Hand-over after the visit: solar robot toy

The customer packs science kits for a large toy retailer, which asks for a lower price every spring. They want a six-in-one solar kit: windmill, plane, helicopter, airboat, car and robot, built one at a time. Our job is the robot. It is a clip-together toy with a head, two arms and wheels, and one solar cell drives it along the floor. The other five will borrow its drive unit and its solar module, so both must come off and go onto other frames.

**Volume and price:** 200,000 kits a year. The aim is US$2.40 for the robot's parts, solar module included.

**Given:** they already buy an encapsulated solar module, 29 mm square and 2 mm thick, with a raised clear face 26.7 mm square. It gives 1 V and 75 mA (0.075 W) in full sun and weighs about 3 g. No batteries.

**What it must do**
- Start from rest on a table or tiles at 80% of full sun, with the module at any angle.
- Stay upright when it starts, reverses or runs into shade.
- Let the child aim the module at anything from an overhead sun to one 20° above the horizon.
- Give the borrowed drive at least 2,000 rpm unloaded in full sun, for the propellers.
- Hold whatever pose the child gives its head and arms.

**Limits**
- At most 50 mm wide, and 115 mm high in any pose.
- At most 30 g ready to run.
- An eight-year-old builds it, takes it apart and rebuilds it without tools or glue. No joint may need a push above 100 N. Anything that needs a tool or solder is done before packing.
- It will be left behind summer glass, at about 60 °C.
- Toy safety to EN 71, for ages eight and up.

Processes and suppliers are open.

The designer's answer:

**What 75 mA can push**

1. *Motor.* The cell's current sets everything. An iron-cored solar motor would run on it, but that type is some 24 mm across and weighs around 20 g, most of the 30 g allowed. I take a coreless motor, 6 × 12 mm and 1.9 g, which gives 0.07 mN·m at 75 mA. The cell can't exceed that current, so a stalled motor needs no fuse.

2. *One gear stage, 4:1.* Driving 26 mm wheels directly gives 0.07 × 0.8 / 13 mm = 4.3 mN at the rims, less than the roughly 7 mN of drag I estimate on a smooth floor. A second 4:1 stage would push well, but the output would turn at only 625 rpm and the propellers need 2,000. One stage gives 10,000 / 4 = 2,500 rpm. The torque is 0.07 × 4 × 0.9 = 0.25 mN·m, or 0.20 after motor friction, so the rims push with 15.5 mN. The gears are module 0.3, 8 and 32 teeth, 6 mm apart.

3. *Wheels of 26 mm.* Wheels of 40 mm would push with only 0.20 / 20 = 10 mN, barely more than the drag with the module laid back. Much smaller ones would ground the body, whose lowest point is 10.5 mm under the axle. At 26 mm it clears the floor by 2.5 mm.

4. *Axle of 1.5 mm wire, running directly in the housing.* Bearing drag at the rim is about 0.3 × 0.20 N × 0.75 / 13 = 3.5 mN, and a 3 mm axle would double it. A load of a fifth of a newton doesn't call for separate bushes.

**Keeping a top-heavy robot on its feet**

5. *A tail wheel 28 mm behind the axle.* It takes the motor's reaction, and the module's weight as that leans back. A skid is cheaper, but it carries about 33 mN upright and at a friction of 0.35 would take 12 of the 15.5 mN. Laid back, it would take all of it. A 14 mm wheel on a 2 mm pin drags with 0.35 × 1 / 7, a twentieth of its load.

6. *The module stands above the head, on a stalk hinged behind it.* Laid on the gearbox, it would sit in the robot's shadow. The stalk puts its face 33.8 mm from the hinge, which is 61.1 mm above the floor. A stalk 12 mm shorter would bring the housing down onto the raised claws.

7. *Tilt from 4° forward of upright to 77° back.* The range leans backward because the centre of mass is only about 3.5 mm behind the axle at the forward stop. A bridge behind the hinge pin ends the travel both ways.

**Joints that a child opens and closes**

8. *Ribbed push fits.* Screws need a tool, and a plain interference bore swings from loose to immovable within moulding tolerance. Three narrow ribs, 0.05 mm tight on the diameter, grip each solid peg. The housings' pegs are 1.6 mm, four to each housing. Shoulders and neck are 3 mm pegs in the same sort of socket, and their friction holds the pose.

9. *Panel hinge.* A C-clip snaps over a 3 mm pin. Its back is a stiff spine that meets the stops, and only the front jaw springs. Its grip is estimated at 6 N·mm. The module's weight asks about 0.092 N × 27 mm = 2.5 N·mm.

10. *The band.* A C-shaped band slides along the gearbox, hooks behind two ledges and carries torso and tail. The torso's tongue snaps through it into a window in the gearbox, which stops it sliding. The drive unit thus comes free for the other builds. It has its own 3 mm pin for the stalk.

**Pieces and materials**

11. *ABS for housings and figure.* Polypropylene costs less per kilogram but creeps, and these joints live on a squeeze of 0.05 mm at up to 60 °C. The gears are acetal, which runs dry. Walls are mostly 1.2 mm.

12. *Round module housing, 45 mm.* The cell's diagonal is 41 mm, and two walls make 43.4. The segments beside its straight sides hold pegs and bosses.

13. *Wiring.* The motor comes with 110 mm leads. They turn round a boss and leave through a notch 0.5 mm deep, which pinches their 0.6 mm insulation. The bare ends are pinched between the coils of two springs soldered to the cell. Swapping them reverses the robot.

14. *Price.* It decides the bushless axle, the torso as one open-backed moulding, one wheel mould for both sides, and no screws.

**Making, at 200,000 a year**

- Both shells, wheels, tail wheel, tail cap, head, arms, stalk, panel tray and panel top: ABS, injection moulded. Draw directions are chosen so that none needs a slide.
- Torso: ABS, drawn front to back, with its pegs on the parting.
- Band: ABS, drawn along the axle, with one slide for the torso's slot.
- Pinion and gear: acetal, injection moulded.
- Axle: C10C wire, cut and pointed in one blow, knurled under the gear, plated.
- Pads: die-cut foam tape, sticky on one side. Terminal springs: coiled, then plated to take solder.
- Bought: motor with leads, solar module.

**Assembly**

Before packing:
1. Press the pinion on the motor and the gear on the axle, in a jig.
2. Solder the springs to the cell and stick on the pads.

By the child:
1. Snap in the motor, lay in the axle, lead out the wires, press on the upper shell.
2. Slide on the band from the gear end. This comes before the wheels, which would block it.
3. Push on both wheels, then the tail wheel and its cap.
4. Plug in the torso, then head and arms.
5. Close the cell in its housing, plug in the stalk, clip it to the torso and pinch in the leads.

Taking it apart runs the same way backwards. The cell lifts out of its tray with its springs and pads on.

**Check against the brief**

- Start at 80% sun: to be tested. With 3.9 mN lost in the motor, (7 + 3.9) / 19.4 gives 56% upright. Laid right back, with about 10 mN of drag, it is 72%.
- Staying upright: to be tested. At the forward stop the weight rights it with 0.235 N × 3.5 mm = 0.82 mN·m. A start in reverse tips with at most 15.5 mN × 47 mm = 0.73, so the margin is thin, and arms held straight forward make it thinner. If it tips, the forward stop must move back. Running into shade brakes with about (7 + 3.9) mN × 47 mm = 0.51, which is less.
- Aiming: met for the range. The module tilts 77° back where 70° is needed, with the sun behind the robot. Whether the clip holds it there is to be tested.
- Drive speed: to be tested. The motor's rating gives 2,500 rpm before gear and bearing friction.
- Borrowed units: to be tested on the other frames. Drive unit and module both come off by hand.
- No tools or glue: to be tested. Double-sided pads would tape the cell into its tray, so they stick on the cell's side only, and the housing's top presses it down on them. With the top off, nothing but its own weight keeps the cell in, and the foam, no longer squeezed by 0.5 mm, lifts its board to 2.0 − 1.2 + 0.5 = 1.3 mm above the tray's rim. Foam that has set flat in the heat would leave only 0.8 mm. Lifting it out by that edge has to be tried with children's hands.
- Poses held: to be tested. Shoulder and neck friction is estimated at 40 N·mm.
- Width: met, 45.2 mm over the hub caps against a limit of 50.
- Height: met. The highest pose is 61.1 + √(33.8² + 22.5²) = 102 mm, where 115 is allowed.
- Mass: met by estimate, about 24 g of the 30.
- Push under 100 N: to be tested. I estimate 35 to 83 N for a housing over the pegs' tolerance. Opening it may take as much, and the module housing's seam needs a fingernail slot, which isn't in the model yet.
- 60 °C: to be tested, above all the grip of the ribs and of the hinge clip's jaw, which stays sprung on its pin. If they slacken, those pieces need a high-heat grade of ABS.
- EN 71: to be tested. The axle's ends are covered by blind hubs, but a wheel comes off at about 30 N and bares a 1.5 mm wire with a chamfer of only 0.2 mm. That end must pass as a point, an edge and a projection, or the wire's ends must be rounded and the wheels held tighter.
- Price: not costed. Point 14 names the choices that serve it, but the US$2.40 is unproven until mouldings, motor and module are priced at 200,000 a year.

Known trade-off: the robot won't run on carpet. Still open: upright, it tips forward on a slope of under 5°, and with no skid in front it can trip on a floor joint, which tiles have. The band must get a front skid, just clear of the floor. Leaning the module back helps forward stability but costs push.

design.py (build123d, millimetres) builds the pieces and their assembly, and ends with product, the parts list, where each made piece names the folder of its shop programs. Its other words: bodies: what moves as one, the first standing still; joins: how the copies of a body hold; joints: a tree, each at 0 in the pose drawn; holds_by: the pair that keeps a setting, or hand, or load; stops: copies that meet at the end of a range; couples: gears, screws, belts and cables; rolls: how it runs on the floor; cables: drawn only; order: each copy with the way it comes from, and how far; show: about six seconds of the product at work; along: threaded on before the wire is fixed; yearly: how many are made in a year; spec: the ratings, loads, sizes and flows of such a product; drives: what moves each axis; tolerances: datums, sizes and fits that matter, by piece. Part 1 of 2:

FILE: design.py
"""Robot build of a six-in-one solar kit: a clip-together toy that one solar cell drives along the floor."""
import math

from build123d import *


# ---- Moulding and fits
DRAFT, RIB_DRAFT = 1, 0.6
WALL = 1.2
RIB = 1
TIGHT = 0.04  # takes the play out of the torso's tongue, which its barbs hold
CRUSH, CRUSH_ROOM = 0.1, 0.15  # the pinion's bore has four ribs that are this tight, and flutes with this much room between them
PLUG_TIGHT, PLUG_RIB = 0.05, 0.15  # the pegs that a child plugs in by hand are gripped by narrow ribs: how tight across, and their width as a share of the peg's
SLIT_W, SNAP_PLAY = 1, 0.1  # between sprung fingers, and behind a barb
LEAD, ROOT_R = 0.3, 0.25  # lead-in chamfer, and the radius at a peg's root
BLEND, EDGE_R = 0.6, 0.3  # where a boss flows into its shell, and on small edges that show
PIVOT_D = 3  # shoulders, neck, panel hinge and gearbox lug

# ---- Wheels and axle
WHEEL_D, WHEEL_W, WHEEL_WEB, WHEEL_EDGE = 26, 4, 1.6, 0.7
WHEEL_X = 18  # inner edge of the rim
CAP_D, CAP_H = 8.6, 0.6
HOLE_CIRCLE, BIG_HOLE_D, SMALL_HOLE_D = 16, 6, 2.2
SPOKE_ANGLE, SPOKE_H = 30, 1.8
HUB_D, HUB_OUT, HUB_BORE_DEPTH = 4.4, 0.2, 3.5
AXLE_Z = WHEEL_D / 2
AXLE_D, AXLE_PLAY, AXLE_POINT = 1.5, 0.15, 0.2
AXLE_L = 2 * (WHEEL_X - HUB_OUT + HUB_BORE_DEPTH)
KNURL_L, KNURL_TIGHT = 4, 0.02  # under the gear only, on the plain wire; the crests stand 0.1 higher all round and cut into its hub

# ---- Motor and gears
MODULE, PRESSURE_ANGLE, SHIFT, BACKLASH = 0.3, 20, 0.4, 0.05
PINION_TEETH, GEAR_TEETH = 8, 32  # one stage, as the same gearbox turns the propellers of the other builds
RATIO = GEAR_TEETH / PINION_TEETH
MOTOR_Y = MODULE * (PINION_TEETH + GEAR_TEETH) / 2
MOTOR_D, MOTOR_L, MOTOR_X = 6, 12, -7.5  # MOTOR_X: the face that the shaft leaves
MOTOR_SHAFT_D, MOTOR_SHAFT_L, MOTOR_TAB_Z = 0.8, 2.9, 1.2
CAN_T, CAN_FRONT, END_CAP, MAGNET_R, MAGNET_END, AIR_GAP, TAB_D, TAB_H = 0.3, 1, 2, 2, 7.5, 0.15, 0.8, 0.3
PINION_TIP_D, PINION_W, PINION_HUB_D, PINION_HUB_W, PINION_GAP = 3.1, 3.3, 3.2, 2.8, 0.3
GEAR_W, GEAR_HUB_D, GEAR_X, END_FLOAT = 2, 3.6, -12.4, 0.2
GATE_AT, GATE_WELL_D, GATE_WELL_DEPTH = 1.25, 1.4, 0.6  # a well with ramped sides in the hub's outer end keeps the gate's scar under the thrust face

# ---- Gearbox capsule; its origin is the middle of the axle
CAPSULE_L, CAPSULE_EDGE = 35, 0.7
CAPSULE_ROWS = [(-18, 7.2, 9), (-10, 7.7, 12), (1, 8, 13.5), (10, 7.9, 12.5), (18, 7.4, 9.8)]  # x, radius, reach of the back
BELLY_R, BELLY_L, LEDGE_Y = 9, 22, 3
RING_R, RING_AT, RING_W = 7.1, (-15.6, -1.2), 2.8
LUG_X, LUG_Y, LUG_R = 10.5, 15.6, 2.5  # takes the stalk in the windmill and the airboat
LUG_SLOT_W, LUG_ROOT = 6.4, 9.7  # the wall is open between the lug's ears, so that the stalk's heel can swing
PORT_D, PORT_AT = 2.6, (12.5, 4)
VENT, VENT_AT = (1.4, 4.4), (-14, 1.4)
LEG_SLOT, LEG_SLOT_AT = (5, 1.2), (-0.85, -4.8)  # for the airboat's legs
NOTCH_AT, NOTCH_W, NOTCH_H = (4.8, 12.7), 1.4, 0.5  # way out in the lower shell; the upper shell's rim pinches both leads in it
END_NOTCH = (2.4, 2.8)  # the leads' way out in the builds without wheels
BEARING_L, BEARING_W = 2.2, 3.6
BULKHEAD_X, CRADLES_X = MOTOR_X - RIB / 2 - 0.05, (-4.6, 2.9)
GEAR_HUB_X = (BEARING_L + END_FLOAT - CAPSULE_L / 2, BULKHEAD_X - RIB / 2 - END_FLOAT)  # the hub fills the room from bearing to bulkhead and locates the axle
RELIEF_AT = (10.4, 7.4)  # the leads turn round this boss on their way to the notch
BOSSES = {(BULKHEAD_X, -4): 6, (-BULKHEAD_X, -4): 6, RELIEF_AT: 4.8, (-9.6, 9.8): 3}  # place, and how deep it is cored
BOSS_D, POST_D, PEG_D, PEG_L = 3.6, 2.2, 1.6, 2.4
CLAW_X, CLAW_L, CLAW_H, CLAW_LEAN, WINDOW_W = -0.85, 4.2, 3, 0.12, 1.3
CLAW_BARB, CLAW_BARB_Z, CLAW_ROOTS = 0.55, 1.5, {-1: -7.4, 1: -6.2}  # the barbs are sprung 0.15 on the can

# ---- Band and tail wheel
BAND_W, BAND_T, BAND_END = 13, 1.5, 5.6
HOOK_H, BAND_PLAY = 0.55, 0.05  # hooks behind the belly's ledges; a tight band springs open
BUCKLE_W, BUCKLE_H, BUCKLE_ANGLE = 10, 0.4, 45  # raised panel on the band's front, so many degrees above and below the axle
PLINTH, PLINTH_TOP = (9.2, 5.2), 15.5
TAIL_Y = 28  # the tail wheel takes the motor's reaction, and the panel's weight as it leans back
TAIL_T, TAIL_ROOT_T, TAIL_H, TAIL_KNEE, TAIL_EYE_R, TAIL_PLAY = 2.4, 4.4, 4.2, 14, 2.8, 0.25
TAIL_WHEEL_D, TAIL_WHEEL_W = 14, 3.4
TAIL_PIN_D = 2  # slender, so that the wheel drags with only a twentieth of its load
TAIL_CAP_D, TAIL_CAP_L, TAIL_CAP_BORE_DEPTH = 4.2, 3.4, 2.2
TAIL_Z = TAIL_WHEEL_D / 2 - AXLE_Z
TAIL_FACE = -TAIL_WHEEL_W / 2 - TAIL_PLAY

# ---- Torso; its origin is the middle of its underside
TORSO_Z = AXLE_Z + PLINTH_TOP
TORSO_H, CHEST_W, WAIST_W, CHEST_Z, WAIST_Z = 23, 22.4, 13.2, 11.4, 8.4
CHEST_Y, WAIST_Y, BACK_Y = -8.5, -7, 5.4
BREAST_R, TORSO_EDGE, CROWN, SHOULDER_DROP = 6, 2.3, 0.35, 1.3
PLATE_W, PLATE_TOP, PLATE_TIP, PLATE_H, PLATE_R = 22.2, 17, 8, 1.3, 1.7  # chest plate, to its sharp corners
FOOT, FOOT_FINGER, FOOT_SLIT, FOOT_BARB = (6.4, 3), 1.1, 0.9, 0.4  # tongue through the band into the gearbox
FOOT_L, FOOT_TIP = PLINTH_TOP - BELLY_R + SNAP_PLAY, 1.2  # to its barbs, and beyond
SHOULDER_Y, SHOULDER_Z = 1.8, 16.2
NECK_D, NECK_Y, NECK_Z = 4, -0.7, 24.6
PIVOT_L = 3.5  # solid pegs of head and arms; in their ribbed sockets they turn at 40 N mm and pull off at 28 N
COLLAR_WIDTH, COLLAR_Y, COLLAR_Z, COLLAR_T, COLLAR_ROOT = 15.4, 10, 24.8, 1, TORSO_H - 0.3
HINGE_Y, HINGE_Z, EAR_R, EAR_T, EAR_GAP, EAR_EDGE = 8.6, 32.6, 2.8, 1.5, 4.9, 0.5
STOP_BACK, STOP_W, CHEEK_H = 6, 6, 5.6  # bridge behind the ears, from the hinge pin to its back face; it ends the panel's tilt both ways
HINGE_STEP_Z, STOP_TOP = NECK_Z + PIVOT_L + 0.1, HINGE_Z - 1.8  # the bridge lies between these heights, where the ears' draft changes its way

# ---- Head
HEAD_SIZE, HEAD_Z = (16.6, 10.8, 7), 5.4  # HEAD_Z: its middle above the neck's shoulder
HEAD_NECK_D = 5.4
HEAD_ROOM = [(-3.6, 6.2, 4), (0.4, 6, 3.9), (1.7, 4.6, 3.4)]  # height and half axes of the hollow
SNOUT_D, SNOUT_Y = 4.8, -8.3

# ---- Arms; their origin is on the shoulder axis, at the torso
ARM_X = CHEST_W / 2 + 0.2
ARM_BOSS_D, ARM_BOSS_L, ARM_T, ARM_R = 5.6, 2.1, 2.3, 3.2
ELBOW_FRONT, ELBOW_BACK, FOREARM_BACK = (-3.2, -12), (3.6, -10.8), (-3.2, -15.6)
HAND_AT, HAND_D, HAND_BORE, HAND_W, HAND_MOUTH, HAND_ANGLE = (-18.6, -21.4), 6, 3.2, 3.6, 2.4, 185
WRIST_FRONT, WRIST_BACK = (-16.6, -20), (-16.2, -22.2)
ARM_RECESS, ARM_RECESS_DEPTH = [(-1.9, -4.5), (-2, -12.4), (-6.2, -15.1), (-5.7, -15.8), (-3.1, -14.2), (2.1, -10), (2, -4.5)], 1

# ---- Stalk and solar module; the module's origin is the middle of its top face
LEAN = 3
STALK_W, STALK_T, STALK_L, CLIP_R, GROOVE_W, GROOVE_DEPTH = 4.6, 3.6, 24.6, 2.8, 1.4, 1.6
JAW_T, JAW_L, JAW_GRIP = 1.4, 6, 0.2  # JAW_GRIP: the bore is so much under the pin; only the front jaw springs, and holds 6 N mm against the panel's 2.5
CLIP_LIP, JAW_FLARE = 0.1, 30  # the lips leave a mouth of 2.6; clipping on strains the front jaw 1.5%
SPINE_R, SPINE_W, SPINE_ANGLE = 4, 3, 9  # the stiff back of the clip, and its rib up the post; it takes the pin's force at both stops
HEEL_Y, HEEL_Z, HEEL_LEAD = SPINE_R, -4.5, 2.2  # the spine's lower end, which meets the bridge and swings clear of the turned head
TONGUE, TONGUE_L, TONGUE_RIB_PITCH, TONGUE_RIB_R = 3.2, 4.4, 1.8, 0.3
PANEL_D, PANEL_H, TOP_H, TOP_T, WINDOW = 45, 9.2, 2, WALL, 27
PANEL_Z = STALK_L + PANEL_H
TRAY_EDGE, TRAY_FLOOR_D, TRAY_SAG = 5.4, 23, 1.6
PANEL_PEG_CIRCLE, PANEL_PEG_ANGLES = 35.6, (0, 90, 180, 270)
CELL, CELL_T, SOLDER_PAD_T = 29, 2, 0.1
RESIN, RESIN_T, CELL_TILES = WINDOW - 0.3, TOP_T - 0.1, 7  # the cell's face fills the window
PAD, PAD_R, PAD_Y, PAD_SQUEEZE = (16, 5, 1.5), 0.8, 8.5, 0.5
SPRING_X, SPRING_D, SPRING_WIRE, SPRING_L = 7.6, 4.5, 0.5, 17
SLEEVE_D, SLEEVE_Z = 6.8, -12.4
CELL_Z = -TOP_T - CELL_T
SPRING_Z = CELL_Z - SOLDER_PAD_T - SPRING_L

# ---- Wires
LEAD_WIRE_D = 0.6
RELIEF_R = (BOSS_D + LEAD_WIRE_D) / 2 + 0.2

# ---- Ranges of what is set by hand, each until two pieces meet
NECK_RANGE = [-30.5, 30.5]
TILT_RANGE = [-80, 1]  # the centre of mass stays 3.5 behind the axle, so that neither a start in reverse nor coasting into shade tips the robot
LEFT_ARM_RANGE, RIGHT_ARM_RANGE = [-290, 18], [-296.5, 17.5]

UP = (Align.CENTER, Align.CENTER, Align.MIN)
DOWN = (Align.CENTER, Align.CENTER, Align.MAX)


def polar(radius, degrees):
    return radius * math.cos(math.radians(degrees)), radius * math.sin(math.radians(degrees))


def corners(sketch, *points):
    """The corners of a sketch that lie at these points."""
    return [sketch.vertices().sort_by_distance((*point, 0))[0] for point in points]


def peg(diameter, length, plane):
    """A peg with a rounded root and a lead-in, standing on a plane."""
    r = diameter / 2
    with BuildPart() as part:
        with BuildSketch(Plane(plane.origin, plane.x_dir, -plane.y_dir)) as section:
            Polygon((0, -ROOT_R), (r + LEAD, -ROOT_R), (r + LEAD, 0), (r, 0), (r, length - LEAD), (r - LEAD, length), (0, length), align=None)
            fillet(corners(section, (r, 0)), ROOT_R)
        revolve(axis=Axis(plane.origin, plane.z_dir))
    return part.part


def socket(diameter, depth, plane):
    """The room of a bore with a lead-in at its mouth; it runs along the plane's normal."""
    with BuildPart() as part:
        with BuildSketch(Plane(plane.origin, plane.x_dir, -plane.y_dir)):
            r = diameter / 2
            Polygon((0, 0), (r + LEAD * 0.7, 0), (r, LEAD), (r, depth), (0, depth), align=None)
        revolve(axis=Axis(plane.origin, plane.z_dir))
    return part.part


def crush_socket(diameter, depth, plane):
    """The room of a bore for a pressed peg of that diameter: four ribs grip it, and what they displace goes between them."""
    with BuildPart() as room:
        with BuildSketch(plane):
            for angle in (45, 135):
                SlotOverall(diameter + CRUSH_ROOM, 0.4 * diameter, rotation=angle)
            Circle((diameter - CRUSH) / 2)
        extrude(amount=depth)
        with Locations(plane):
            Cone(diameter / 2 + LEAD, diameter / 2 - CRUSH, LEAD + CRUSH, align=UP)
    return room.part


def plug_socket(diameter, depth, plane):
    """The room of a bore for a solid peg of that diameter: three narrow ribs grip it, and a pull by hand takes it out."""
    with BuildPart() as room:
        with BuildSketch(plane):
            Circle((diameter + CRUSH_ROOM) / 2)
            with PolarLocations(diameter / 2, 3, start_angle=90):
                Rectangle(2 * LEAD, PLUG_RIB * diameter, mode=Mode.SUBTRACT)
            Circle((diameter - PLUG_TIGHT) / 2)
        extrude(amount=depth)
        with Locations(plane):
            Cone(diameter / 2 + LEAD, diameter / 2 - CRUSH, LEAD + CRUSH, align=UP)
    return room.part


# ---------------------------------------------------------------- drive train
def tooth_outline(teeth, shift, tip_d, thinning):
    """An involute spur gear's face, one tooth on +x."""
    alpha = math.radians(PRESSURE_ANGLE)
    pitch_r = MODULE * teeth / 2
    base_r, root_r, tip_r = pitch_r * math.cos(alpha), pitch_r - MODULE * (1.25 - shift), tip_d / 2
    thickness = MODULE * (math.pi / 2 + 2 * shift * math.tan(alpha)) - thinning

    def half_angle(r):
        a = math.acos(min(base_r / r, 1))
        return math.degrees(thickness / (2 * pitch_r) + math.tan(alpha) - alpha - math.tan(a) + a)

    start_r, step = max(base_r, root_r + 0.05), 360 / teeth
    flank = [start_r, (start_r + tip_r) / 2, tip_r]
    with BuildSketch() as face:
        with BuildLine():
            for tooth in (k * step for k in range(teeth)):
                for side in (-1, 1):
                    Line(polar(root_r, tooth + side * half_angle(start_r)), polar(start_r, tooth + side * half_angle(start_r)))
                    ThreePointArc(*[polar(r, tooth + side * half_angle(r)) for r in flank])
                ThreePointArc(*[polar(tip_r, tooth + side * half_angle(tip_r)) for side in (-1, 0, 1)])
                ThreePointArc(*[polar(root_r, tooth + a) for a in (half_angle(start_r), step / 2, step - half_angle(start_r))])
        make_face()
    return face.sketch


def make_pinion():
    with BuildPart() as pinion:
        Cylinder(PINION_HUB_D / 2, PINION_HUB_W, align=UP)
        with BuildSketch(Plane.XY.offset(PINION_HUB_W)):
            add(tooth_outline(PINION_TEETH, SHIFT, PINION_TIP_D, 0), rotation=180 / PINION_TEETH)
        extrude(amount=PINION_W)
        add(crush_socket(MOTOR_SHAFT_D, MOTOR_SHAFT_L - PINION_GAP, Plane.XY), mode=Mode.SUBTRACT)
    return pinion.part


def make_gear():
    with BuildPart() as gear:
        with BuildSketch():
            add(tooth_outline(GEAR_TEETH, -SHIFT, MODULE * (GEAR_TEETH + 2 - 2 * SHIFT), BACKLASH))
        extrude(amount=GEAR_W / 2, both=True)
        inner_end, hub_l = Plane.XY.offset(GEAR_X - GEAR_HUB_X[1]), GEAR_HUB_X[1] - GEAR_HUB_X[0]
        with Locations(inner_end):
            Cylinder(GEAR_HUB_D / 2, hub_l, align=UP)
        chamfer(gear.edges().group_by(Axis.Z)[0] + gear.edges().group_by(Axis.Z)[-1], LEAD)
        add(socket(AXLE_D - KNURL_TIGHT, hub_l, inner_end), mode=Mode.SUBTRACT)
        with Locations((GATE_AT, 0, GEAR_X - GEAR_HUB_X[0])):
            Cone(GATE_WELL_D / 2, GATE_WELL_D / 2 + GATE_WELL_DEPTH, GATE_WELL_DEPTH, align=DOWN, mode=Mode.SUBTRACT)
    return gear.part


def make_axle():
    """Plated wire, pointed at both ends and knurled under the gear; its ends are plain, so that the wheels come off."""
    with BuildPart() as axle:
        Cylinder(AXLE_D / 2, AXLE_L)
        chamfer(axle.edges().filter_by(GeomType.CIRCLE), AXLE_POINT)
    return axle.part


def make_motor_can():
    """Coreless motor, fixed part: can, end cap with two solder tabs, and the magnet on its sleeve."""
    with BuildPart() as can:
        with BuildSketch(Plane.XZ):
            r, bore = MOTOR_D / 2, MOTOR_SHAFT_D / 2 + 0.02
            Polygon((bore, 0), (bore, -MAGNET_END), (MAGNET_R, -MAGNET_END), (MAGNET_R, -CAN_FRONT), (r - CAN_T, -CAN_FRONT),
                    (r - CAN_T, END_CAP - MOTOR_L), (0, END_CAP - MOTOR_L), (0, -MOTOR_L), (r, -MOTOR_L), (r, -0.2), (r - 0.2, 0), align=None)
        revolve(axis=Axis.Z)
        with Locations(*[(side * MOTOR_TAB_Z, 0, -MOTOR_L) for side in (-1, 1)]):
            Cylinder(TAB_D / 2, TAB_H, align=DOWN)
    return can.part


def make_motor_rotor():
    """Coreless motor, moving part: shaft, commutator disc and cup winding."""
    with BuildPart() as rotor:
        with BuildSketch(Plane.XZ):
            r, inner, outer = MOTOR_SHAFT_D / 2, MAGNET_R + AIR_GAP, MOTOR_D / 2 - CAN_T - AIR_GAP
            tail, disc, mouth = END_CAP - MOTOR_L + 0.05, -MAGNET_END - 0.1, -CAN_FRONT - 0.5
            Polygon((0, MOTOR_SHAFT_L), (0, tail), (2 * r, tail), (2 * r, disc - 1), (outer, disc - 1), (outer, mouth), (inner, mouth),
                    (inner, disc), (r, disc), (r, MOTOR_SHAFT_L - 0.1), (r - 0.1, MOTOR_SHAFT_L), align=None)
        revolve(axis=Axis.Z)
    return rotor.part


def dished_wheel(diameter, width, web):
    """A rim and a web, open toward -z."""
    r, lean = diameter / 2, width * math.tan(math.radians(DRAFT))
    with BuildPart() as dish:
        with BuildSketch(Plane.XZ) as section:
            Polygon((0, width), (0, width - web), (r - WALL - lean, width - web), (r - WALL, 0), (r, 0), (r - lean, width), align=None)
            fillet(corners(section, (r, width)), WHEEL_EDGE)
            fillet(corners(section, (r - WALL, width - web)), 0.4)
        revolve(axis=Axis.Z)
    return dish.part


def make_wheel():
    """A ribbed disc with a ring of holes and a blind, ribbed hub that is pushed on the axle's end."""
    with BuildPart() as wheel:
        add(dished_wheel(WHEEL_D, WHEEL_W, WHEEL_WEB))
        with BuildSketch(Plane.XY.offset(WHEEL_W)):
            Circle(CAP_D / 2)
        extrude(amount=CAP_H, taper=10)
        fillet(wheel.edges().group_by(Axis.Z)[-1], 0.4)
        inside = Plane.XY.offset(WHEEL_W - WHEEL_WEB)
        with BuildSketch(inside):
            Circle(HUB_D / 2)
        extrude(amount=-(WHEEL_W - WHEEL_WEB + HUB_OUT), taper=DRAFT)
        fillet(wheel.edges(Select.LAST).filter_by(GeomType.CIRCLE).sort_by(Axis.Z)[-1], 0.4)
        with BuildSketch(inside):
            for angle in (SPOKE_ANGLE, SPOKE_ANGLE + 90):
                Rectangle(WHEEL_D - WALL, RIB, rotation=angle)
        extrude(amount=-SPOKE_H)
        with PolarLocations(HOLE_CIRCLE / 2, 4):
            Cylinder(BIG_HOLE_D / 2, WHEEL_W, align=UP, mode=Mode.SUBTRACT)
        with PolarLocations(HOLE_CIRCLE / 2, 4, start_angle=45):
            Cylinder(SMALL_HOLE_D / 2, WHEEL_W, align=UP, mode=Mode.SUBTRACT)
        face = wheel.faces().filter_by(Plane.XY).filter_by(lambda f: abs(f.center().Z - WHEEL_W) < 0.01)[0]
        fillet([e for e in face.edges() if e.radius < CAP_D / 2 - 0.5], 0.3)
        add(plug_socket(AXLE_D, HUB_BORE_DEPTH, Plane.XY.offset(-HUB_OUT)), mode=Mode.SUBTRACT)
    return wheel.part


def make_tail_wheel():
    with BuildPart() as wheel:
        add(dished_wheel(TAIL_WHEEL_D, TAIL_WHEEL_W, WALL))
        with BuildSketch(Plane.XY.offset(TAIL_WHEEL_W - WALL)):
            Circle(TAIL_PIN_D / 2 + WALL)
        extrude(amount=WALL - TAIL_WHEEL_W)
        with BuildSketch(Plane.XY.offset(TAIL_WHEEL_W - WALL)):
            for angle in (0, 90):
                Rectangle(TAIL_WHEEL_D - WALL, WALL, rotation=angle)
        extrude(amount=-SPOKE_H)
        add(socket(TAIL_PIN_D + TAIL_PLAY, TAIL_WHEEL_W, Plane.XY), mode=Mode.SUBTRACT)
    return wheel.part


def make_tail_cap():
    """A dome that is pushed home on the end of the tail's pin and keeps the wheel on."""
    with BuildPart() as cap:
        with BuildSketch():
            Circle(TAIL_CAP_D / 2)
        extrude(amount=TAIL_CAP_L, taper=DRAFT)
        fillet(cap.edges().group_by(Axis.Z)[-1], 1.6)
        add(plug_socket(TAIL_PIN_D, TAIL_CAP_BORE_DEPTH, Plane.XY), mode=Mode.SUBTRACT)
    return cap.part


# ---------------------------------------------------------------- gearbox shells
def capsule_body(inset=0.0):
    """The upper half of the capsule, solid: a lofted egg with a belly round the axle. inset gives the room inside a wall."""
    with BuildPart() as body:
        for x, radius, back in CAPSULE_ROWS:
            r, centre = radius - inset, back - radius
            with BuildSketch(Plane.YZ.offset(x)):
                with BuildLine():
                    CenterArc((0, 0), r, 90, 100)
                    Line((0, r), (centre, r))
                    CenterArc((centre, 0), r, -10, 100)
                    Line(polar(r, 190), Vector(polar(r, -10)) + (centre, 0))
                make_face()
        loft()
        r = BELLY_R - inset
        with BuildSketch(Plane.YZ):
            with BuildLine():
                CenterArc((0, 0), r, 90, 100)
                Polyline((0, r), (LEDGE_Y - inset, r), (LEDGE_Y - inset, polar(r, 190)[1]), polar(r, 190))
            make_face()
        belly = extrude(amount=BELLY_L / 2 - inset, both=True, mode=Mode.PRIVATE)
        if not inset:
            belly = belly.fillet(0.6, [e for e in belly.edges() if abs(e.center().X) > BELLY_L / 2 - 0.1 and e.center().Y < LEDGE_Y - 0.1 and e.center().Z > 0])
        add(belly)
        with BuildSketch():
            Rectangle(CAPSULE_L - 2 * inset, 2 * CAPSULE_L)
        extrude(amount=2 * BELLY_R, taper=DRAFT, mode=Mode.INTERSECT)
        if not inset:
            fillet([e for e in body.edges() if abs(e.center().X) > CAPSULE_L / 2 - LEAD and e.center().Z > 1], CAPSULE_EDGE)
    return body.part


def claw_windows():
    """The two windows under the motor's claws, seen along z."""
    with BuildSketch() as windows:
        with Locations(*[(CLAW_X, MOTOR_Y + side * (MOTOR_D / 2 + CLAW_LEAN - WINDOW_W / 2)) for side in (-1, 1)]):
            Rectangle(CLAW_L + 0.4, WINDOW_W)
    return windows.sketch


def seam_openings():
    """What is cut out of the seam: the axle's bores, the slot between the lug's ears, and the notch in the end."""
    with BuildPart() as openings:
        Cylinder((AXLE_D + AXLE_PLAY) / 2, CAPSULE_L + 2, rotation=(0, 90, 0))
        with Locations((LUG_X, LUG_ROOT)):
            Box(LUG_SLOT_W, LUG_Y - LUG_ROOT - PIVOT_D / 2 - LEAD, EAR_GAP, align=(Align.CENTER, Align.MIN, Align.CENTER))
        with Locations((CAPSULE_L / 2, MOTOR_Y)):
            Box(4, *END_NOTCH)
    return openings.part


def lead_notch():
    """The room of the notch that grips the motor's leads."""
    with BuildPart() as notch:
        with Locations(NOTCH_AT):
            Box(NOTCH_W, 3, 2 * NOTCH_H)
    return notch.part


def half_shell(boss_d):
    """What both shells share, the right way up for the upper one."""
    with BuildPart() as ribs:
        with BuildSketch():
            with Locations(*BOSSES):
                Circle(boss_d / 2)
        extrude(amount=BELLY_R, taper=-DRAFT)
        for x in (BULKHEAD_X, *CRADLES_X):
            with BuildSketch():
                with Locations((x, 0)):
                    Rectangle(RIB, CAPSULE_L)
            extrude(amount=BELLY_R, taper=-RIB_DRAFT)
        with BuildSketch(Plane.XY.offset(MOTOR_TAB_Z + 0.9)):  # stop behind the motor
            with Locations((MOTOR_X + MOTOR_L + RIB / 2 + 0.05, MOTOR_Y)):
                Rectangle(RIB, MOTOR_D / 2)
        extrude(amount=BELLY_R, taper=-RIB_DRAFT)
        for side in (-1, 1):  # bearing posts
            with BuildSketch():
                with Locations((side * CAPSULE_L / 2, 0)):
                    Rectangle(2 * BEARING_L, BEARING_W)
            extrude(amount=BELLY_R, taper=-RIB_DRAFT)
    with BuildPart() as room:
        add(capsule_body(WALL))
        add(ribs.part, mode=Mode.SUBTRACT)
    with BuildPart() as shell:
        add(capsule_body())
        with BuildSketch(Plane.XY):  # raised ring at the gear end
            with Locations(RING_AT):
                Rectangle(RING_W, RING_R, align=(Align.CENTER, Align.MAX))
            fillet(vertices().group_by(Axis.Y)[0], 1)
        revolve(axis=Axis((*RING_AT, 0), (-1, 0, 0)), revolution_arc=90)
        with BuildSketch(Plane.XY.offset(EAR_GAP / 2)):  # lug, for the stalk in the other builds
            with Locations((LUG_X, LUG_Y)):
                Circle(LUG_R)
                Rectangle(2 * LUG_R, LUG_Y - LUG_ROOT, align=(Align.CENTER, Align.MAX))
        extrude(amount=EAR_T)
        with Locations((LUG_X, LUG_Y)):
            Cylinder(PIVOT_D / 2, EAR_GAP / 2, align=UP)
        with Locations((LUG_X, LUG_Y, WALL)):
            Cylinder(PIVOT_D / 2 - RIB, EAR_GAP, align=UP, mode=Mode.SUBTRACT)
        add(room.part, mode=Mode.SUBTRACT)
        add(seam_openings(), mode=Mode.SUBTRACT)
        with BuildSketch(Plane.YZ):  # the ribs clear the axle
            Circle(AXLE_D / 2 + 0.4)
        extrude(amount=BELLY_L / 2, both=True, mode=Mode.SUBTRACT)
        with BuildSketch(Plane.YZ.offset(MOTOR_X + 0.2)):  # the motor's seat
            with Locations((MOTOR_Y, 0)):
                Circle(MOTOR_D / 2)
        extrude(amount=MOTOR_L - 0.4, mode=Mode.SUBTRACT)
        with BuildSketch(Plane.YZ.offset(MOTOR_X + 0.2)):  # the pinion's collar passes the bulkhead
            with Locations((MOTOR_Y, 0)):
                Circle(PINION_HUB_D / 2 + 0.4)
        extrude(amount=-2 * RIB, mode=Mode.SUBTRACT)
        with BuildSketch():
            with Locations(PORT_AT):
                Circle(PORT_D / 2)
            with Locations(LEG_SLOT_AT):
                Rectangle(*LEG_SLOT)
        extrude(amount=2 * BELLY_R, mode=Mode.SUBTRACT)
    return shell.part


def foot_window():
    """The floor of the window that takes the tip of the torso's tongue, which keeps the band in the middle."""
    with BuildSketch(Plane.XY.offset(PLINTH_TOP - FOOT_L - FOOT_TIP - 0.3)) as window:
        Rectangle(FOOT[0] + 2 * FOOT_BARB, FOOT[1] + SNAP_PLAY)
    return window.sketch


def make_upper_shell():
    """Closes the gearbox with four pegs; the band then holds both shells together."""
    with BuildPart() as shell:
        add(half_shell(POST_D))
        with Locations(VENT_AT):
            Box(*VENT, 2 * BELLY_R, align=UP, mode=Mode.SUBTRACT)
        extrude(foot_window(), amount=2 * WALL, mode=Mode.SUBTRACT)
        for place in BOSSES:
            add(peg(PEG_D, PEG_L, Plane(place, z_dir=(0, 0, -1))))
    return shell.part


def claw_outline(side):
    """One of the motor's claws, seen along x: a stem, a barb that lies on the can, and a lead-in."""
    r, root = MOTOR_D / 2, CLAW_ROOTS[side]
    points = [(r + CLAW_LEAN, root), (r, 0.7), (r - CLAW_BARB, CLAW_BARB_Z), (r - CLAW_BARB, CLAW_BARB_Z + 0.3), (r + 0.2, CLAW_H),
              (r + RIB, CLAW_H), (r + RIB + CLAW_LEAN, root)]
    return [(MOTOR_Y + side * y, z) for y, z in points][::-side]


def make_lower_shell():
    """Holds the motor under two claws, and takes the upper shell's pegs."""
    with BuildPart() as shell:
        add(half_shell(BOSS_D).mirror(Plane.XY))
        for place, depth in BOSSES.items():
            add(plug_socket(PEG_D, depth, Plane(place, z_dir=(0, 0, -1))), mode=Mode.SUBTRACT)
        add(lead_notch(), mode=Mode.SUBTRACT)
        extrude(claw_windows(), amount=-2 * BELLY_R, mode=Mode.SUBTRACT)
        with BuildPart():
            with BuildSketch(Plane.YZ.offset(CLAW_X)):
                for side in (-1, 1):
                    Polygon(*claw_outline(side), align=None)
            extrude(amount=CLAW_L, both=True)
            with BuildSketch(Plane.XY.offset(-BELLY_R)):
                with Locations((CLAW_X, MOTOR_Y)):
                    Rectangle(CLAW_L, 2 * MOTOR_D)
            extrude(amount=2 * BELLY_R, taper=RIB_DRAFT, mode=Mode.INTERSECT)
    return shell.part


# ---------------------------------------------------------------- band
def tail_outline():
    """The tail from the side: it leaves the band's lower end, passes under the capsule and rises to the pin."""
    under = 0.2 - BELLY_R - BAND_T
    with BuildSketch() as tail:
        Polygon((LEDGE_Y + 1, under), (TAIL_KNEE, under), (TAIL_Y, TAIL_Z - TAIL_H / 2), (TAIL_Y, TAIL_Z + TAIL_H / 2), (TAIL_KNEE, under + TAIL_H - 1),
                (LEDGE_Y + 1, under + BAND_T), align=None)
        with Locations((TAIL_Y, TAIL_Z)):
            Circle(TAIL_EYE_R)
    return tail.sketch


def make_band():
    """Slides over the capsule's belly with a hook behind each ledge, carries the torso on a plinth and trails the tail wheel."""
    inner, outer, hook = BELLY_R + BAND_PLAY, BELLY_R + BAND_T, LEDGE_Y + BAND_PLAY
    with BuildPart() as band:
        with BuildSketch(Plane.YZ):
            with BuildLine():
                for side in (-1, 1):
                    Polyline((0, side * inner), (hook, side * inner), (hook, side * (inner - HOOK_H)), (hook + 0.8, side * (inner - HOOK_H)),
                             (BAND_END, side * (inner + 0.3)), (BAND_END, side * outer), (0, side * outer))
                CenterArc((0, 0), inner, 90, 180)
                CenterArc((0, 0), outer, 90, 180)
            make_face()
        extrude(amount=BAND_W / 2, both=True, taper=RIB_DRAFT)
        rims = [e for e in band.edges() if abs(e.center().X) > BAND_W / 2 - 0.01]
        fillet([e for e in rims if e.length > BAND_END / 2 + 1 and (e.center() - (e.center().X, 0, 0)).length > outer - 0.2], 0.4)
        with BuildSketch(Plane.YZ):  # raised panel
            Circle(outer + BUCKLE_H)
            Circle(outer - BUCKLE_H, mode=Mode.SUBTRACT)
            Polygon((0, 0), polar(2 * outer, 180 - BUCKLE_ANGLE), polar(2 * outer, 180 + BUCKLE_ANGLE), align=None, mode=Mode.INTERSECT)
        extrude(amount=BUCKLE_W / 2, both=True, taper=DRAFT)
        fillet([e for e in band.edges(Select.LAST).filter_by(GeomType.CIRCLE) if abs(e.center().X) > 1 and e.radius > outer + 0.1], EDGE_R / 2)
        with BuildSketch(Plane.XY.offset(PLINTH_TOP)):  # plinth
            RectangleRounded(*PLINTH, 1.8)
        extrude(amount=inner + 0.5 - PLINTH_TOP)
        fillet([e for e in band.edges(Select.NEW) if e.bounding_box().max.Z < PLINTH_TOP - 1], BLEND)
        with BuildSketch(Plane.XY.offset(PLINTH_TOP)):  # the way through for the torso's tongue
            Rectangle(FOOT[0] - TIGHT, FOOT[1] - TIGHT)
        extrude(amount=-FOOT_L - 1, taper=RIB_DRAFT, mode=Mode.SUBTRACT)
        with BuildPart():  # tail, thickest where it leaves the band
            with BuildSketch(Plane.YZ.offset(TAIL_FACE)):
                add(tail_outline())
            extrude(amount=-TAIL_ROOT_T, taper=RIB_DRAFT)
            with BuildSketch():
                Polygon((TAIL_FACE - TAIL_ROOT_T, BAND_END), (TAIL_FACE - TAIL_T, TAIL_Y - 2 * TAIL_EYE_R), (TAIL_FACE - TAIL_T, 2 * TAIL_Y),
                        (-BAND_W, 2 * TAIL_Y), (-BAND_W, BAND_END), align=None)
            extrude(amount=-2 * outer, dir=(0, 0, 1), mode=Mode.SUBTRACT)
        add(peg(TAIL_PIN_D, TAIL_CAP_BORE_DEPTH - 2 * TAIL_FACE, Plane((TAIL_FACE, TAIL_Y, TAIL_Z), z_dir=(1, 0, 0))))
    return band.part


# ---------------------------------------------------------------- torso, head and arms
def torso_outline(inset, top):
    """The torso from the front: a broad chest over a narrow waist."""
    chest, waist = CHEST_W / 2, WAIST_W / 2
    half = [(waist - 0.4, 0), (waist, WAIST_Z), (chest, CHEST_Z), (chest, top + inset)]
    with BuildSketch() as outline:
        Polygon(*half, *[(-x, z) for x, z in half[::-1]], align=None)
        for (x, z), radius in zip(half, (2.6, 4, 2.6)):
            fillet(corners(outline, (x, z), (-x, z)), radius)
        if inset:
            offset(amount=-inset, kind=Kind.INTERSECTION)
    return outline.sketch


def torso_side(inset):
    """The torso from the side; inset gives the room inside, open at the back."""
    front, top = CHEST_Y + inset, TORSO_H - inset
    with BuildSketch() as side:
        if inset:
            Polygon((WAIST_Y + inset, -1), (2 * BACK_Y, -1), (2 * BACK_Y, top - SHOULDER_DROP + 0.4), (front, top - SHOULDER_DROP + 0.1), (front, CHEST_Z), align=None)
        else:
            with BuildLine():
                Polyline((front, top - 0.5), (front, CHEST_Z), (WAIST_Y, -1), (BACK_Y, -1), (BACK_Y, top - SHOULDER_DROP))
                TangentArc((0, top), (BACK_Y, top - SHOULDER_DROP), tangent=(1, 0))
                TangentArc((0, top), (front, top - 0.5), tangent=(-1, 0))
            make_face()
        fillet(corners(side, (front, top)), BREAST_R - inset)
        fillet(corners(side, (front, CHEST_Z)), 30)
    return side.sketch


def chest_plate(inset):
    with BuildSketch() as plate:
        Polygon((-PLATE_W / 2, PLATE_TOP), (0, PLATE_TIP), (PLATE_W / 2, PLATE_TOP), align=None)
        fillet(plate.vertices(), PLATE_R)
        if inset:
            offset(amount=-inset)
    return plate.sketch


def wedge(width, at_y, widens, start=-BACK_Y, stop=3 * BACK_Y):
    """A strip along y, seen from above, of that width at at_y; it widens by the draft toward +y (1) or -y (-1)."""
    half = [(width / 2 + widens * (y - at_y) * math.tan(math.radians(DRAFT)), y) for y in (start, stop)]
    with BuildSketch() as strip:
        Polygon(*half, *[(-x, y) for x, y in half[::-1]], align=None)
    return strip.sketch


def stop_bridge():
    """The bridge from the side, about the hinge pin: the stalk's heel lies flat on its front at one end of the tilt, the spine on its top at the other."""
    back, forward = (LEAN + end for end in TILT_RANGE)
    with BuildSketch() as bridge:
        with Locations((STOP_BACK, HINGE_STEP_Z - HINGE_Z)):
            Rectangle(STOP_BACK, STOP_TOP - HINGE_STEP_Z, align=(Align.MAX, Align.MIN))
        for reach, angle in ((HEEL_Y, forward), (SPINE_R, back + SPINE_ANGLE)):
            Rectangle(2 * reach, STALK_L, rotation=angle, mode=Mode.SUBTRACT)
    return bridge.sketch


def collar_and_ears():
    """The collar rises from the crown to a lip behind the shoulders, and carries the two ears of the panel's hinge."""
    height = HINGE_Z + 2 * EAR_R
    with BuildPart() as hinge:
        with BuildSketch(Plane.YZ):
            Polygon((HINGE_Y - EAR_R, HINGE_Z), (HINGE_Y - EAR_R - 1, TORSO_H - 0.5), (BACK_Y, TORSO_H - 0.7), (HINGE_Y + EAR_R, COLLAR_Z - 0.3),
                    (HINGE_Y + EAR_R, HINGE_Z), align=None)
            with Locations((HINGE_Y, HINGE_Z)):
                Circle(EAR_R)
        extrude(amount=EAR_GAP, both=True)
        extrude(wedge(EAR_GAP + 2 * EAR_T, HINGE_Y, 1), amount=height, mode=Mode.INTERSECT)
        fillet([e for e in hinge.edges() if abs(e.center().X) > EAR_GAP / 2 and e.center().Z > COLLAR_Z], EAR_EDGE)
        with BuildPart():  # cheeks that carry the bridge
            for y, width, cheek_h in ((EAR_R - EAR_EDGE, EAR_GAP + 2 * EAR_T - 0.1, CHEEK_H), (STOP_BACK, STOP_W, STOP_TOP - HINGE_STEP_Z)):
                with BuildSketch(Plane.XZ.offset(-HINGE_Y - y)):
                    with Locations((0, (STOP_TOP + HINGE_STEP_Z) / 2)):
                        Rectangle(width, cheek_h)
            loft()
        with BuildPart():
            with BuildSketch(Plane.YZ):
                Polygon((0, COLLAR_ROOT), (0, TORSO_H - 1), (BACK_Y - 0.3, TORSO_H - SHOULDER_DROP - 0.2), (COLLAR_Y, COLLAR_Z - COLLAR_T), (COLLAR_Y, COLLAR_Z), align=None)
            extrude(amount=COLLAR_WIDTH, both=True)
            extrude(wedge(COLLAR_WIDTH, COLLAR_Y, -1), amount=height, mode=Mode.INTERSECT)
        extrude(wedge(EAR_GAP, HINGE_Y, 1), amount=HINGE_STEP_Z, mode=Mode.SUBTRACT)
        for z, gap in ((HINGE_STEP_Z, wedge(EAR_GAP, HINGE_Y, -1)), (STOP_TOP, wedge(EAR_GAP, HINGE_Y, 1, start=HINGE_Y))):
            with BuildSketch(Plane.XY.offset(z)):
                add(gap)
            extrude(amount=height, mode=Mode.SUBTRACT)
    return hinge.part


def foot():
    """The torso's tongue: a stiff middle between two fingers, whose ramped barbs spring out under the band and let go to a firm pull."""
    side_x = FOOT[0] / 2 - FOOT_L * math.tan(math.radians(RIB_DRAFT))
    with BuildPart() as tongue:
        with BuildSketch():
            Rectangle(*FOOT)
        extrude(amount=-FOOT_L - FOOT_TIP, taper=RIB_DRAFT)
        Box(*FOOT, WALL / 2, align=UP)
        with BuildSketch(Plane.XZ):
            Polygon((side_x - 0.2, 0.1 - FOOT_L), (side_x + FOOT_BARB, -FOOT_L - 0.3), (side_x + FOOT_BARB, -FOOT_L - 0.45), (side_x - 0.2, -FOOT_L - FOOT_TIP), align=None)
            mirror(about=Plane.YZ)
        extrude(amount=FOOT[1] / 2 - 0.2, both=True)
        with BuildSketch(Plane.XZ.shift_origin((0, 0, -FOOT_L - 0.2))):
            with GridLocations(FOOT[0] - 2 * FOOT_FINGER - FOOT_SLIT, 0, 2, 1):
                SlotOverall(2 * FOOT_L, FOOT_SLIT, rotation=90)
        extrude(amount=FOOT[1], both=True, mode=Mode.SUBTRACT)
    return tongue.part


def make_torso():
    """One shell, open at the back, with its tongue and pegs on the parting."""
    with BuildPart() as torso:
        for y in (CHEST_Y - 0.5, 0, 0.5 - CHEST_Y):  # the flanks are crowned for draft
            with BuildSketch(Plane.XZ.offset(-y)):
                add(torso_outline(CROWN if y else 0, TORSO_H + 2))
        loft()
        with BuildSketch(Plane.YZ):
            add(torso_side(0))
        extrude(amount=CHEST_W, both=True, mode=Mode.INTERSECT)
        fillet([e for e in torso.edges() if e.center().Y < BACK_Y - 0.1 and (e.bounding_box().size.Y < 3 or e.center().Z > CHEST_Z + 3)
                and not (e.bounding_box().size.X > 10 and e.center().Z > 1)], TORSO_EDGE)
        with BuildSketch(Plane.XZ.offset(-WAIST_Y - 0.3)):
            add(chest_plate(0))
        plate = extrude(amount=WAIST_Y - CHEST_Y + PLATE_H + 0.3, taper=5, mode=Mode.PRIVATE)
        add(plate.fillet(0.8, plate.edges().group_by(Axis.Y)[0]))
        fillet(torso.edges(Select.NEW), EDGE_R)
        add(collar_and_ears())
        add(foot())
        for side in (-1, 1):
            shoulder = Plane((side * ARM_X, SHOULDER_Y, SHOULDER_Z), x_dir=(0, 0, 1), z_dir=(side, 0, 0)).offset(-SNAP_PLAY)
            with BuildSketch(shoulder):
                Circle(NECK_D / 2)
            extrude(amount=-WALL / 2)
            add(peg(PIVOT_D, PIVOT_L, shoulder))
        with BuildSketch(Plane.YZ):  # hinge pin and bridge
            with Locations((HINGE_Y, HINGE_Z)):
                Circle(PIVOT_D / 2)
                add(stop_bridge())
        extrude(amount=EAR_GAP / 2 + LEAD, both=True)
        with Locations((0, NECK_Y, NECK_Z)):
            Cylinder(NECK_D / 2, NECK_Z - TORSO_H + 0.5, align=DOWN)
        fillet(torso.edges(Select.NEW), BLEND)
        add(peg(PIVOT_D, PIVOT_L, Plane((0, NECK_Y, NECK_Z), x_dir=(1, 0, 0))))
        add(torso_room(WALL + CROWN / 2), mode=Mode.SUBTRACT)
        with BuildSketch(Plane.XZ.offset(-WAIST_Y - 2)):  # the chest plate is cored from behind
            add(chest_plate(WALL + 0.2))
        extrude(amount=WAIST_Y - CHEST_Y + PLATE_H + 2 - WALL, mode=Mode.SUBTRACT)
    return torso.part


def torso_room(wall):
    with BuildPart() as room:
        for y, inset in ((CHEST_Y, wall + CROWN), (BACK_Y + 1, wall)):
            with BuildSketch(Plane.XZ.offset(-y)):
                add(torso_outline(inset, TORSO_H + 2))
        loft()
        with BuildSketch(Plane.YZ):
            add(torso_side(wall))
        extrude(amount=CHEST_W, both=True, mode=Mode.INTERSECT)
    return room.part


def ellipsoid(size):
    with BuildPart() as body:
        Sphere(size[2] / 2)
        scale(by=(size[0] / size[2], size[1] / size[2], 1))
    return body.part


def snout_pocket():
    """The roof of the slot that cores the snout from below."""
    with BuildSketch(Plane.XY.offset(SNOUT_D / 2 - WALL - 0.2)) as roof:
        SlotCenterToCenter(-SNOUT_Y - HEAD_NECK_D / 2 - 2 * WALL, SNOUT_D / 3, rotation=90)
    return Pos(0, (SNOUT_Y - HEAD_NECK_D / 2) / 2 + 0.4, 0) * roof.sketch


def make_head():
    """A flattened dome with a snout, hollow underneath round its neck socket; the origin is its middle."""
    with BuildPart() as head:
        add(ellipsoid(HEAD_SIZE))
        with BuildSketch(Plane.XZ):
            Circle(SNOUT_D / 2)
        snout = extrude(amount=-SNOUT_Y, mode=Mode.PRIVATE)
        add(snout.fillet(0.5, snout.edges().group_by(Axis.Y)[0]))
        fillet(head.edges(Select.NEW), BLEND)
        with BuildPart(mode=Mode.SUBTRACT):
            for z, a, b in HEAD_ROOM:
                with BuildSketch(Plane.XY.offset(z)):
                    Ellipse(a, b)
            loft(ruled=True)
        extrude(snout_pocket(), amount=-SNOUT_D, taper=-DRAFT, mode=Mode.SUBTRACT)
        with BuildSketch(Plane.XY.offset(-HEAD_Z)):
            Circle(HEAD_NECK_D / 2)
        extrude(amount=HEAD_Z + 2, taper=-DRAFT)
        add(plug_socket(PIVOT_D, HEAD_Z + 1.7, Plane.XY.offset(-HEAD_Z)), mode=Mode.SUBTRACT)
    return head.part


def arm_outline():
    with BuildSketch() as outline:
        Polygon((-ARM_R, ARM_R), ELBOW_FRONT, WRIST_FRONT, WRIST_BACK, FOREARM_BACK, ELBOW_BACK, (ARM_R, ARM_R), align=None)
        fillet(corners(outline, ELBOW_FRONT, ELBOW_BACK), 4.5)
        fillet(corners(outline, FOREARM_BACK), 12)
        fillet(corners(outline, (-ARM_R, ARM_R), (ARM_R, ARM_R)), ARM_R - 0.3)
    return outline.sketch


def make_left_arm():
    """The robot's left arm, on +x: a bent plate with a shoulder socket and a claw."""
    inside = Plane.YZ.offset(ARM_BOSS_L)
    with BuildPart() as arm:
        with BuildSketch(inside):
            add(arm_outline())
        extrude(amount=ARM_T, taper=DRAFT)
        fillet(arm.edges().group_by(Axis.X)[-1], 0.4)
        with BuildSketch(inside):  # recess in the inner face
            Polygon(*ARM_RECESS, align=None)
        extrude(amount=ARM_RECESS_DEPTH, mode=Mode.SUBTRACT)
        with BuildSketch(inside):
            Circle(ARM_BOSS_D / 2)
        extrude(amount=-ARM_BOSS_L, taper=DRAFT)
        with BuildSketch(inside.offset((ARM_T - HAND_W) / 2)):  # claw
            with Locations(HAND_AT):
                Circle(HAND_D / 2)
        claw = extrude(amount=HAND_W, mode=Mode.PRIVATE)
        add(claw.fillet(EDGE_R, claw.edges().filter_by(GeomType.CIRCLE)))
        with BuildSketch(Plane.YZ):
            with Locations(HAND_AT):
                Circle(HAND_BORE / 2)
                Rectangle(HAND_D, HAND_MOUTH, rotation=HAND_ANGLE, align=(Align.MIN, Align.CENTER))
        extrude(amount=2 * HAND_W, mode=Mode.SUBTRACT)
        add(plug_socket(PIVOT_D, PIVOT_L, Plane.YZ), mode=Mode.SUBTRACT)
    return arm.part


def make_right_arm():
    with BuildPart() as arm:
        add(mirror(make_left_arm(), about=Plane.YZ, mode=Mode.PRIVATE))
    return arm.part


# ---------------------------------------------------------------- stalk and solar module
def make_stalk():
    """An I-section post with a C-clip: a stiff spine behind the hinge pin, and a sprung jaw in front that grips it. The origin is on that pin."""
    r, slit_y = (PIVOT_D - JAW_GRIP) / 2, JAW_T + SLIT_W / 2 - STALK_T / 2
    with BuildPart() as stalk:
        with BuildSketch(Plane.YZ):
            Circle(SPINE_R)
            Rectangle(SPINE_R, 2 * SPINE_R, align=(Align.MAX, Align.CENTER), mode=Mode.SUBTRACT)
            Circle(CLIP_R)
            Rectangle(STALK_T, STALK_L, align=(Align.CENTER, Align.MIN))
            Rectangle(HEEL_Y, -HEEL_Z, align=(Align.MIN, Align.MAX))
        extrude(amount=STALK_W / 2, both=True)
        with BuildSketch(Plane.YZ):  # the spine's rib
            Polygon((0, 0), polar(SPINE_R, SPINE_ANGLE), (0, SPINE_R / math.sin(math.radians(SPINE_ANGLE))), align=None)
            Rectangle(STALK_T, 2 * STALK_L, align=(Align.CENTER, Align.MIN), mode=Mode.SUBTRACT)
        extrude(amount=SPINE_W / 2, both=True)
        with BuildSketch(Plane.YZ):  # bore, slit and mouth
            Circle(r)
            with Locations((slit_y, 0)):
                SlotOverall(2 * JAW_L, SLIT_W, rotation=90)
            front, back = CLIP_LIP - r, r - CLIP_LIP
            flare = Vector(front, -1) + Vector(polar(CLIP_R, -90 - JAW_FLARE))
            Polygon((front, 0), (front, -1), flare, (flare.X, HEEL_Z), (back + HEEL_LEAD, HEEL_Z), (back, HEEL_Z + HEEL_LEAD), (back, 0), align=None)
        extrude(amount=STALK_W / 2, both=True, mode=Mode.SUBTRACT)
        for side in (-1, 1):
            with BuildSketch(Plane.YZ.offset(side * STALK_W / 2)):
                with Locations((0, (STALK_L + JAW_L) / 2)):
                    RectangleRounded(GROOVE_W, STALK_L - JAW_L - 2 * WALL, 0.5)
            extrude(amount=-side * GROOVE_DEPTH, mode=Mode.SUBTRACT)
        with Locations((0, 0, STALK_L)):  # solid tongue for the tray's socket
            Box(TONGUE, TONGUE, TONGUE_L, align=UP)
        chamfer(stalk.edges().group_by(Axis.Z)[-1], LEAD)
    return stalk.part


def tray_body(inset=0.0):
    """The tray's bowl, solid; inset gives the room inside."""
    r, floor = PANEL_D / 2 - inset, inset - PANEL_H
    with BuildPart() as bowl:
        with BuildSketch(Plane.XZ) as section:
            rim = (r - 0.3, floor + TRAY_SAG)
            Polygon((0, -TOP_H), (0, floor), (TRAY_FLOOR_D / 2, floor), rim, (r, -TOP_H), align=None)
            fillet(corners(section, rim), TRAY_EDGE - inset)
        revolve(axis=Axis.Z)
    return bowl.part


def tongue_socket():
    """The room of the square bore that the stalk's tongue plugs into, with two narrow ribs in front and two behind."""
    with BuildPart() as room:
        with BuildSketch():
            Rectangle(TONGUE + SNAP_PLAY, TONGUE + CRUSH_ROOM)
            with GridLocations(TONGUE_RIB_PITCH, TONGUE - PLUG_TIGHT + 2 * TONGUE_RIB_R, 2, 2):
                Circle(TONGUE_RIB_R, mode=Mode.SUBTRACT)
        extrude(amount=TONGUE_L)
        with BuildSketch():
            Rectangle(TONGUE + LEAD, TONGUE + LEAD)
        extrude(amount=LEAD, taper=40)
    return room.part

def make_panel_tray():
    """The bowl under the cell, with the stalk's socket between two sleeves for the terminals."""
    floor = Plane.XY.offset(WALL / 2 - PANEL_H)
    with BuildPart() as tray:
        add(tray_body())
        with BuildPart(mode=Mode.SUBTRACT):
            add(tray_body(WALL))
            with BuildSketch(Plane.XY.offset(-TOP_H)):  # bosses for the top's pegs
                with PolarLocations(PANEL_PEG_CIRCLE / 2, len(PANEL_PEG_ANGLES)):
                    Circle(BOSS_D / 2)
            extrude(amount=-PANEL_H, taper=-DRAFT, mode=Mode.SUBTRACT)
            with BuildSketch(Plane.XY.offset(CELL_Z - PAD[2] + PAD_SQUEEZE)):  # ribs under the pads
                with GridLocations(0, 2 * PAD_Y, 1, 2):
                    with GridLocations(0, PAD[1] - RIB - 0.6, 1, 2):
                        Rectangle(PAD[0], RIB)
            extrude(amount=-PANEL_H, taper=-RIB_DRAFT, mode=Mode.SUBTRACT)
        with BuildSketch(floor):  # socket for the stalk
            Rectangle(TONGUE + 2 * WALL, TONGUE + 2 * WALL)
        extrude(amount=TONGUE_L - WALL / 2, taper=DRAFT)
        with Locations((0, 0, -PANEL_H)):
            add(tongue_socket(), mode=Mode.SUBTRACT)
        with BuildSketch(floor):  # sleeves round the terminal springs
            with GridLocations(2 * SPRING_X, 0, 2, 1):
                Circle(SLEEVE_D / 2)
        extrude(amount=SLEEVE_Z + PANEL_H - WALL / 2, taper=DRAFT)
        fillet(tray.edges(Select.NEW), EDGE_R + 0.1)
        fillet(tray.edges().group_by(Axis.Z)[0], EDGE_R)
        with BuildSketch(Plane.XY.offset(SLEEVE_Z)):
            with GridLocations(2 * SPRING_X, 0, 2, 1):
                Circle(SPRING_D / 2 + 0.1)
        extrude(amount=PANEL_H / 2, taper=-DRAFT, mode=Mode.SUBTRACT)
        for angle in PANEL_PEG_ANGLES:
            add(plug_socket(PEG_D, PEG_L + 0.4, Plane((*polar(PANEL_PEG_CIRCLE / 2, angle), -TOP_H), z_dir=(0, 0, -1))), mode=Mode.SUBTRACT)
    return tray.part


def make_panel_top():
    """A window frame that presses the cell on its pads; four pressed pegs locate and hold it."""
    with BuildPart() as top:
        with BuildSketch(Plane.XY.offset(-TOP_H)):
            Circle(PANEL_D / 2)
        extrude(amount=TOP_H, taper=DRAFT)
        fillet(top.edges().group_by(Axis.Z)[-1], 1.5)
        with BuildSketch(Plane.XY.offset(-TOP_H)):
            Circle(PANEL_D / 2 - WALL - 0.2)
            with PolarLocations(PANEL_PEG_CIRCLE / 2, len(PANEL_PEG_ANGLES)):
                Circle(BOSS_D / 2, mode=Mode.SUBTRACT)
            with PolarLocations(CELL / 2 + 0.1 + RIB / 2, 4):  # fences that centre the cell
                Rectangle(RIB, WINDOW / 2, mode=Mode.SUBTRACT)
        extrude(amount=TOP_H - TOP_T, mode=Mode.SUBTRACT)
        with BuildSketch(Plane.XY.offset(-TOP_T)):
            Rectangle(WINDOW, WINDOW)
        extrude(amount=TOP_T, taper=-3 * DRAFT, mode=Mode.SUBTRACT)
        for angle in PANEL_PEG_ANGLES:
            add(peg(PEG_D, PEG_L, Plane((*polar(PANEL_PEG_CIRCLE / 2, angle), -TOP_H), z_dir=(0, 0, -1))))
    return top.part


def make_solar_cell():
    """Bought module: silicon tiles under resin on a board, with a solder pad for each terminal on its back."""
    with BuildPart() as cell:
        Box(CELL, CELL, CELL_T, align=UP)
        Box(RESIN, RESIN, CELL_T + RESIN_T, align=UP)
        with BuildSketch(Plane.XY.offset(CELL_T + RESIN_T)):
            pitch = (WINDOW - 2) / CELL_TILES
            Rectangle(WINDOW - 1.7, WINDOW - 1.7)
            with GridLocations(pitch, pitch, CELL_TILES, CELL_TILES):
                Rectangle(pitch - 0.3, pitch - 0.3, mode=Mode.SUBTRACT)
        extrude(amount=-0.1, mode=Mode.SUBTRACT)
        with GridLocations(2 * SPRING_X, 0, 2, 1):
            Cylinder(SPRING_D / 2 + 0.4, SOLDER_PAD_T, align=DOWN)
    return cell.part


def make_pad():
    with BuildPart() as pad:
        with BuildSketch():
            RectangleRounded(PAD[0], PAD[1], PAD_R)
        extrude(amount=PAD[2])
    return pad.part


def make_terminal_spring():
    """A terminal, never compressed: its coils lie 0.07 apart and pinch a bare wire end of 0.35."""
    with BuildPart() as spring:
        with BuildSketch():
            Circle(SPRING_D / 2)
            Circle(SPRING_D / 2 - SPRING_WIRE, mode=Mode.SUBTRACT)
        extrude(amount=SPRING_L)
    return spring.part


# ---------------------------------------------------------------- places
AXLE = Pos(0, 0, AXLE_Z)
TO_RIGHT, TO_LEFT = Rot(0, 90, 0), Rot(0, -90, 0)  # lay a piece's z along +x or -x
MOTOR = Pos(MOTOR_X, MOTOR_Y, AXLE_Z) * TO_LEFT
TORSO = Pos(0, 0, TORSO_Z)
STALK = TORSO * Pos(0, HINGE_Y, HINGE_Z) * Rot(LEAN, 0, 0)
PANEL = STALK * Pos(0, 0, PANEL_Z)

if __name__ == "__main__":
    wheel, pad, spring = make_wheel(), make_pad(), make_terminal_spring()
    assembly = Compound(children=[
        AXLE * make_lower_shell(),  # Lower shell-1
        AXLE * make_upper_shell(),  # Upper shell-1
        MOTOR * make_motor_can(),  # Motor can-1
        MOTOR * make_motor_rotor(),  # Motor rotor-1
        MOTOR * Pos(0, 0, PINION_GAP) * make_pinion(),  # Pinion-1
        AXLE * TO_RIGHT * make_axle(),  # Axle-1
        AXLE * Pos(GEAR_X, 0, 0) * TO_LEFT * make_gear(),  # Gear-1
        AXLE * Pos(WHEEL_X, 0, 0) * TO_RIGHT * wheel,  # Wheel-1
        AXLE * Pos(-WHEEL_X, 0, 0) * TO_LEFT * wheel,  # Wheel-2
        AXLE * make_band(),  # Band-1
        AXLE * Pos(-TAIL_WHEEL_W / 2, TAIL_Y, TAIL_Z) * TO_RIGHT * make_tail_wheel(),  # Tail wheel-1
        AXLE * Pos(-TAIL_FACE, TAIL_Y, TAIL_Z) * TO_RIGHT * make_tail_cap(),  # Tail cap-1
        TORSO * make_torso(),  # Torso-1
        TORSO * Pos(0, NECK_Y, NECK_Z + HEAD_Z) * make_head(),  # Head-1
        TORSO * Pos(ARM_X, SHOULDER_Y, SHOULDER_Z) * make_left_arm(),  # Left arm-1
        TORSO * Pos(-ARM_X, SHOULDER_Y, SHOULDER_Z) * make_right_arm(),  # Right arm-1
        STALK * make_stalk(),  # Stalk-1
        PANEL * make_panel_tray(),  # Panel tray-1
        PANEL * make_panel_top(),  # Panel top-1
        PANEL * Pos(0, 0, CELL_Z) * make_solar_cell(),  # Solar cell-1
        *[PANEL * Pos(0, side * PAD_Y, CELL_Z - PAD[2]) * pad for side in (-1, 1)],  # Pad
        *[PANEL * Pos(side * SPRING_X, 0, SPRING_Z) * spring for side in (1, -1)],  # Terminal spring
    ])

WHITE, BLUE = "#f2f1ee plastic", "#1f4f9e plastic"


def moulded(folder, finish, material="ABS"):
    return {"folder": folder, "material": material, "finish": finish}


def at(place, x=0, y=0, z=0):
    """A point of a placed piece, in the product's frame."""
    return [round(v, 3) for v in (place * Pos(x, y, z)).position]


def motor_lead(side, finish):
    """One insulated length: from the motor's tab, round the boss, through the notch that grips it, in a loose loop up behind the torso, into the coils of a terminal spring."""
    x, y, z = *RELIEF_AT, (side - 2) * 0.6 * LEAD_WIRE_D
    notch_x = NOTCH_AT[0] + side * NOTCH_W / 4
    return {"d": LEAD_WIRE_D, "finish": finish, "through": [
        ["frame", at(AXLE, MOTOR_X + MOTOR_L + TAB_H, MOTOR_Y, side * MOTOR_TAB_Z), X],
        ["frame", at(AXLE, x, y - RELIEF_R, z), X],
        ["frame", at(AXLE, x + RELIEF_R, y, z), Y],
        ["frame", at(AXLE, x, y + RELIEF_R, z), LEFT],
        ["frame", at(AXLE, notch_x, NOTCH_AT[1] - WALL / 2, -NOTCH_H / 2), Y],
        ["frame", at(AXLE, notch_x, NOTCH_AT[1] + WALL, -NOTCH_H / 2), Y],
        ["frame", at(AXLE, 2 + side, 17, 5), Z],
        ["frame", at(TORSO, side * 2 - 2, 15, CHEST_Z), Z],
        ["frame", at(TORSO, side * 6, 18, HINGE_Z - 2), Z],
        ["panel", at(PANEL, side * SPRING_X, SPRING_D / 2, SPRING_Z + 3), [0, -1, 0]]]}


X, Y, Z, LEFT = [1, 0, 0], [0, 1, 0], [0, 0, 1], [-1, 0, 0]
STALK_UP, STALK_DOWN = [0, *polar(1, 90 + LEAN)], [0, *polar(-1, 90 + LEAN)]
STALL_TORQUE = 0.00007 * RATIO * 0.9  # N m: the motor at the cell's 75 mA, through one spur stage
AXLE_TORQUE = 0.8 * STALL_TORQUE  # less the motor's own friction: 15.5 mN at the rims, against 7 of drag with the panel upright and 10 with it laid back
AXLE_SPEED = 10000 * 6 / RATIO  # degrees a second, unloaded at 1 V
PEG_BAND = [-0.03, 0.035]  # the housings' pegs stay tight in their ribs, yet go in by hand
MOTOR_UNIT = "coreless DC motor 6 x 12, shaft 0.8, 1.2 V 75 mA 12000 rpm, with 110 mm leads"
product = {
    "name": "Six-in-one solar kit, robot build",
    "yearly": 200000,
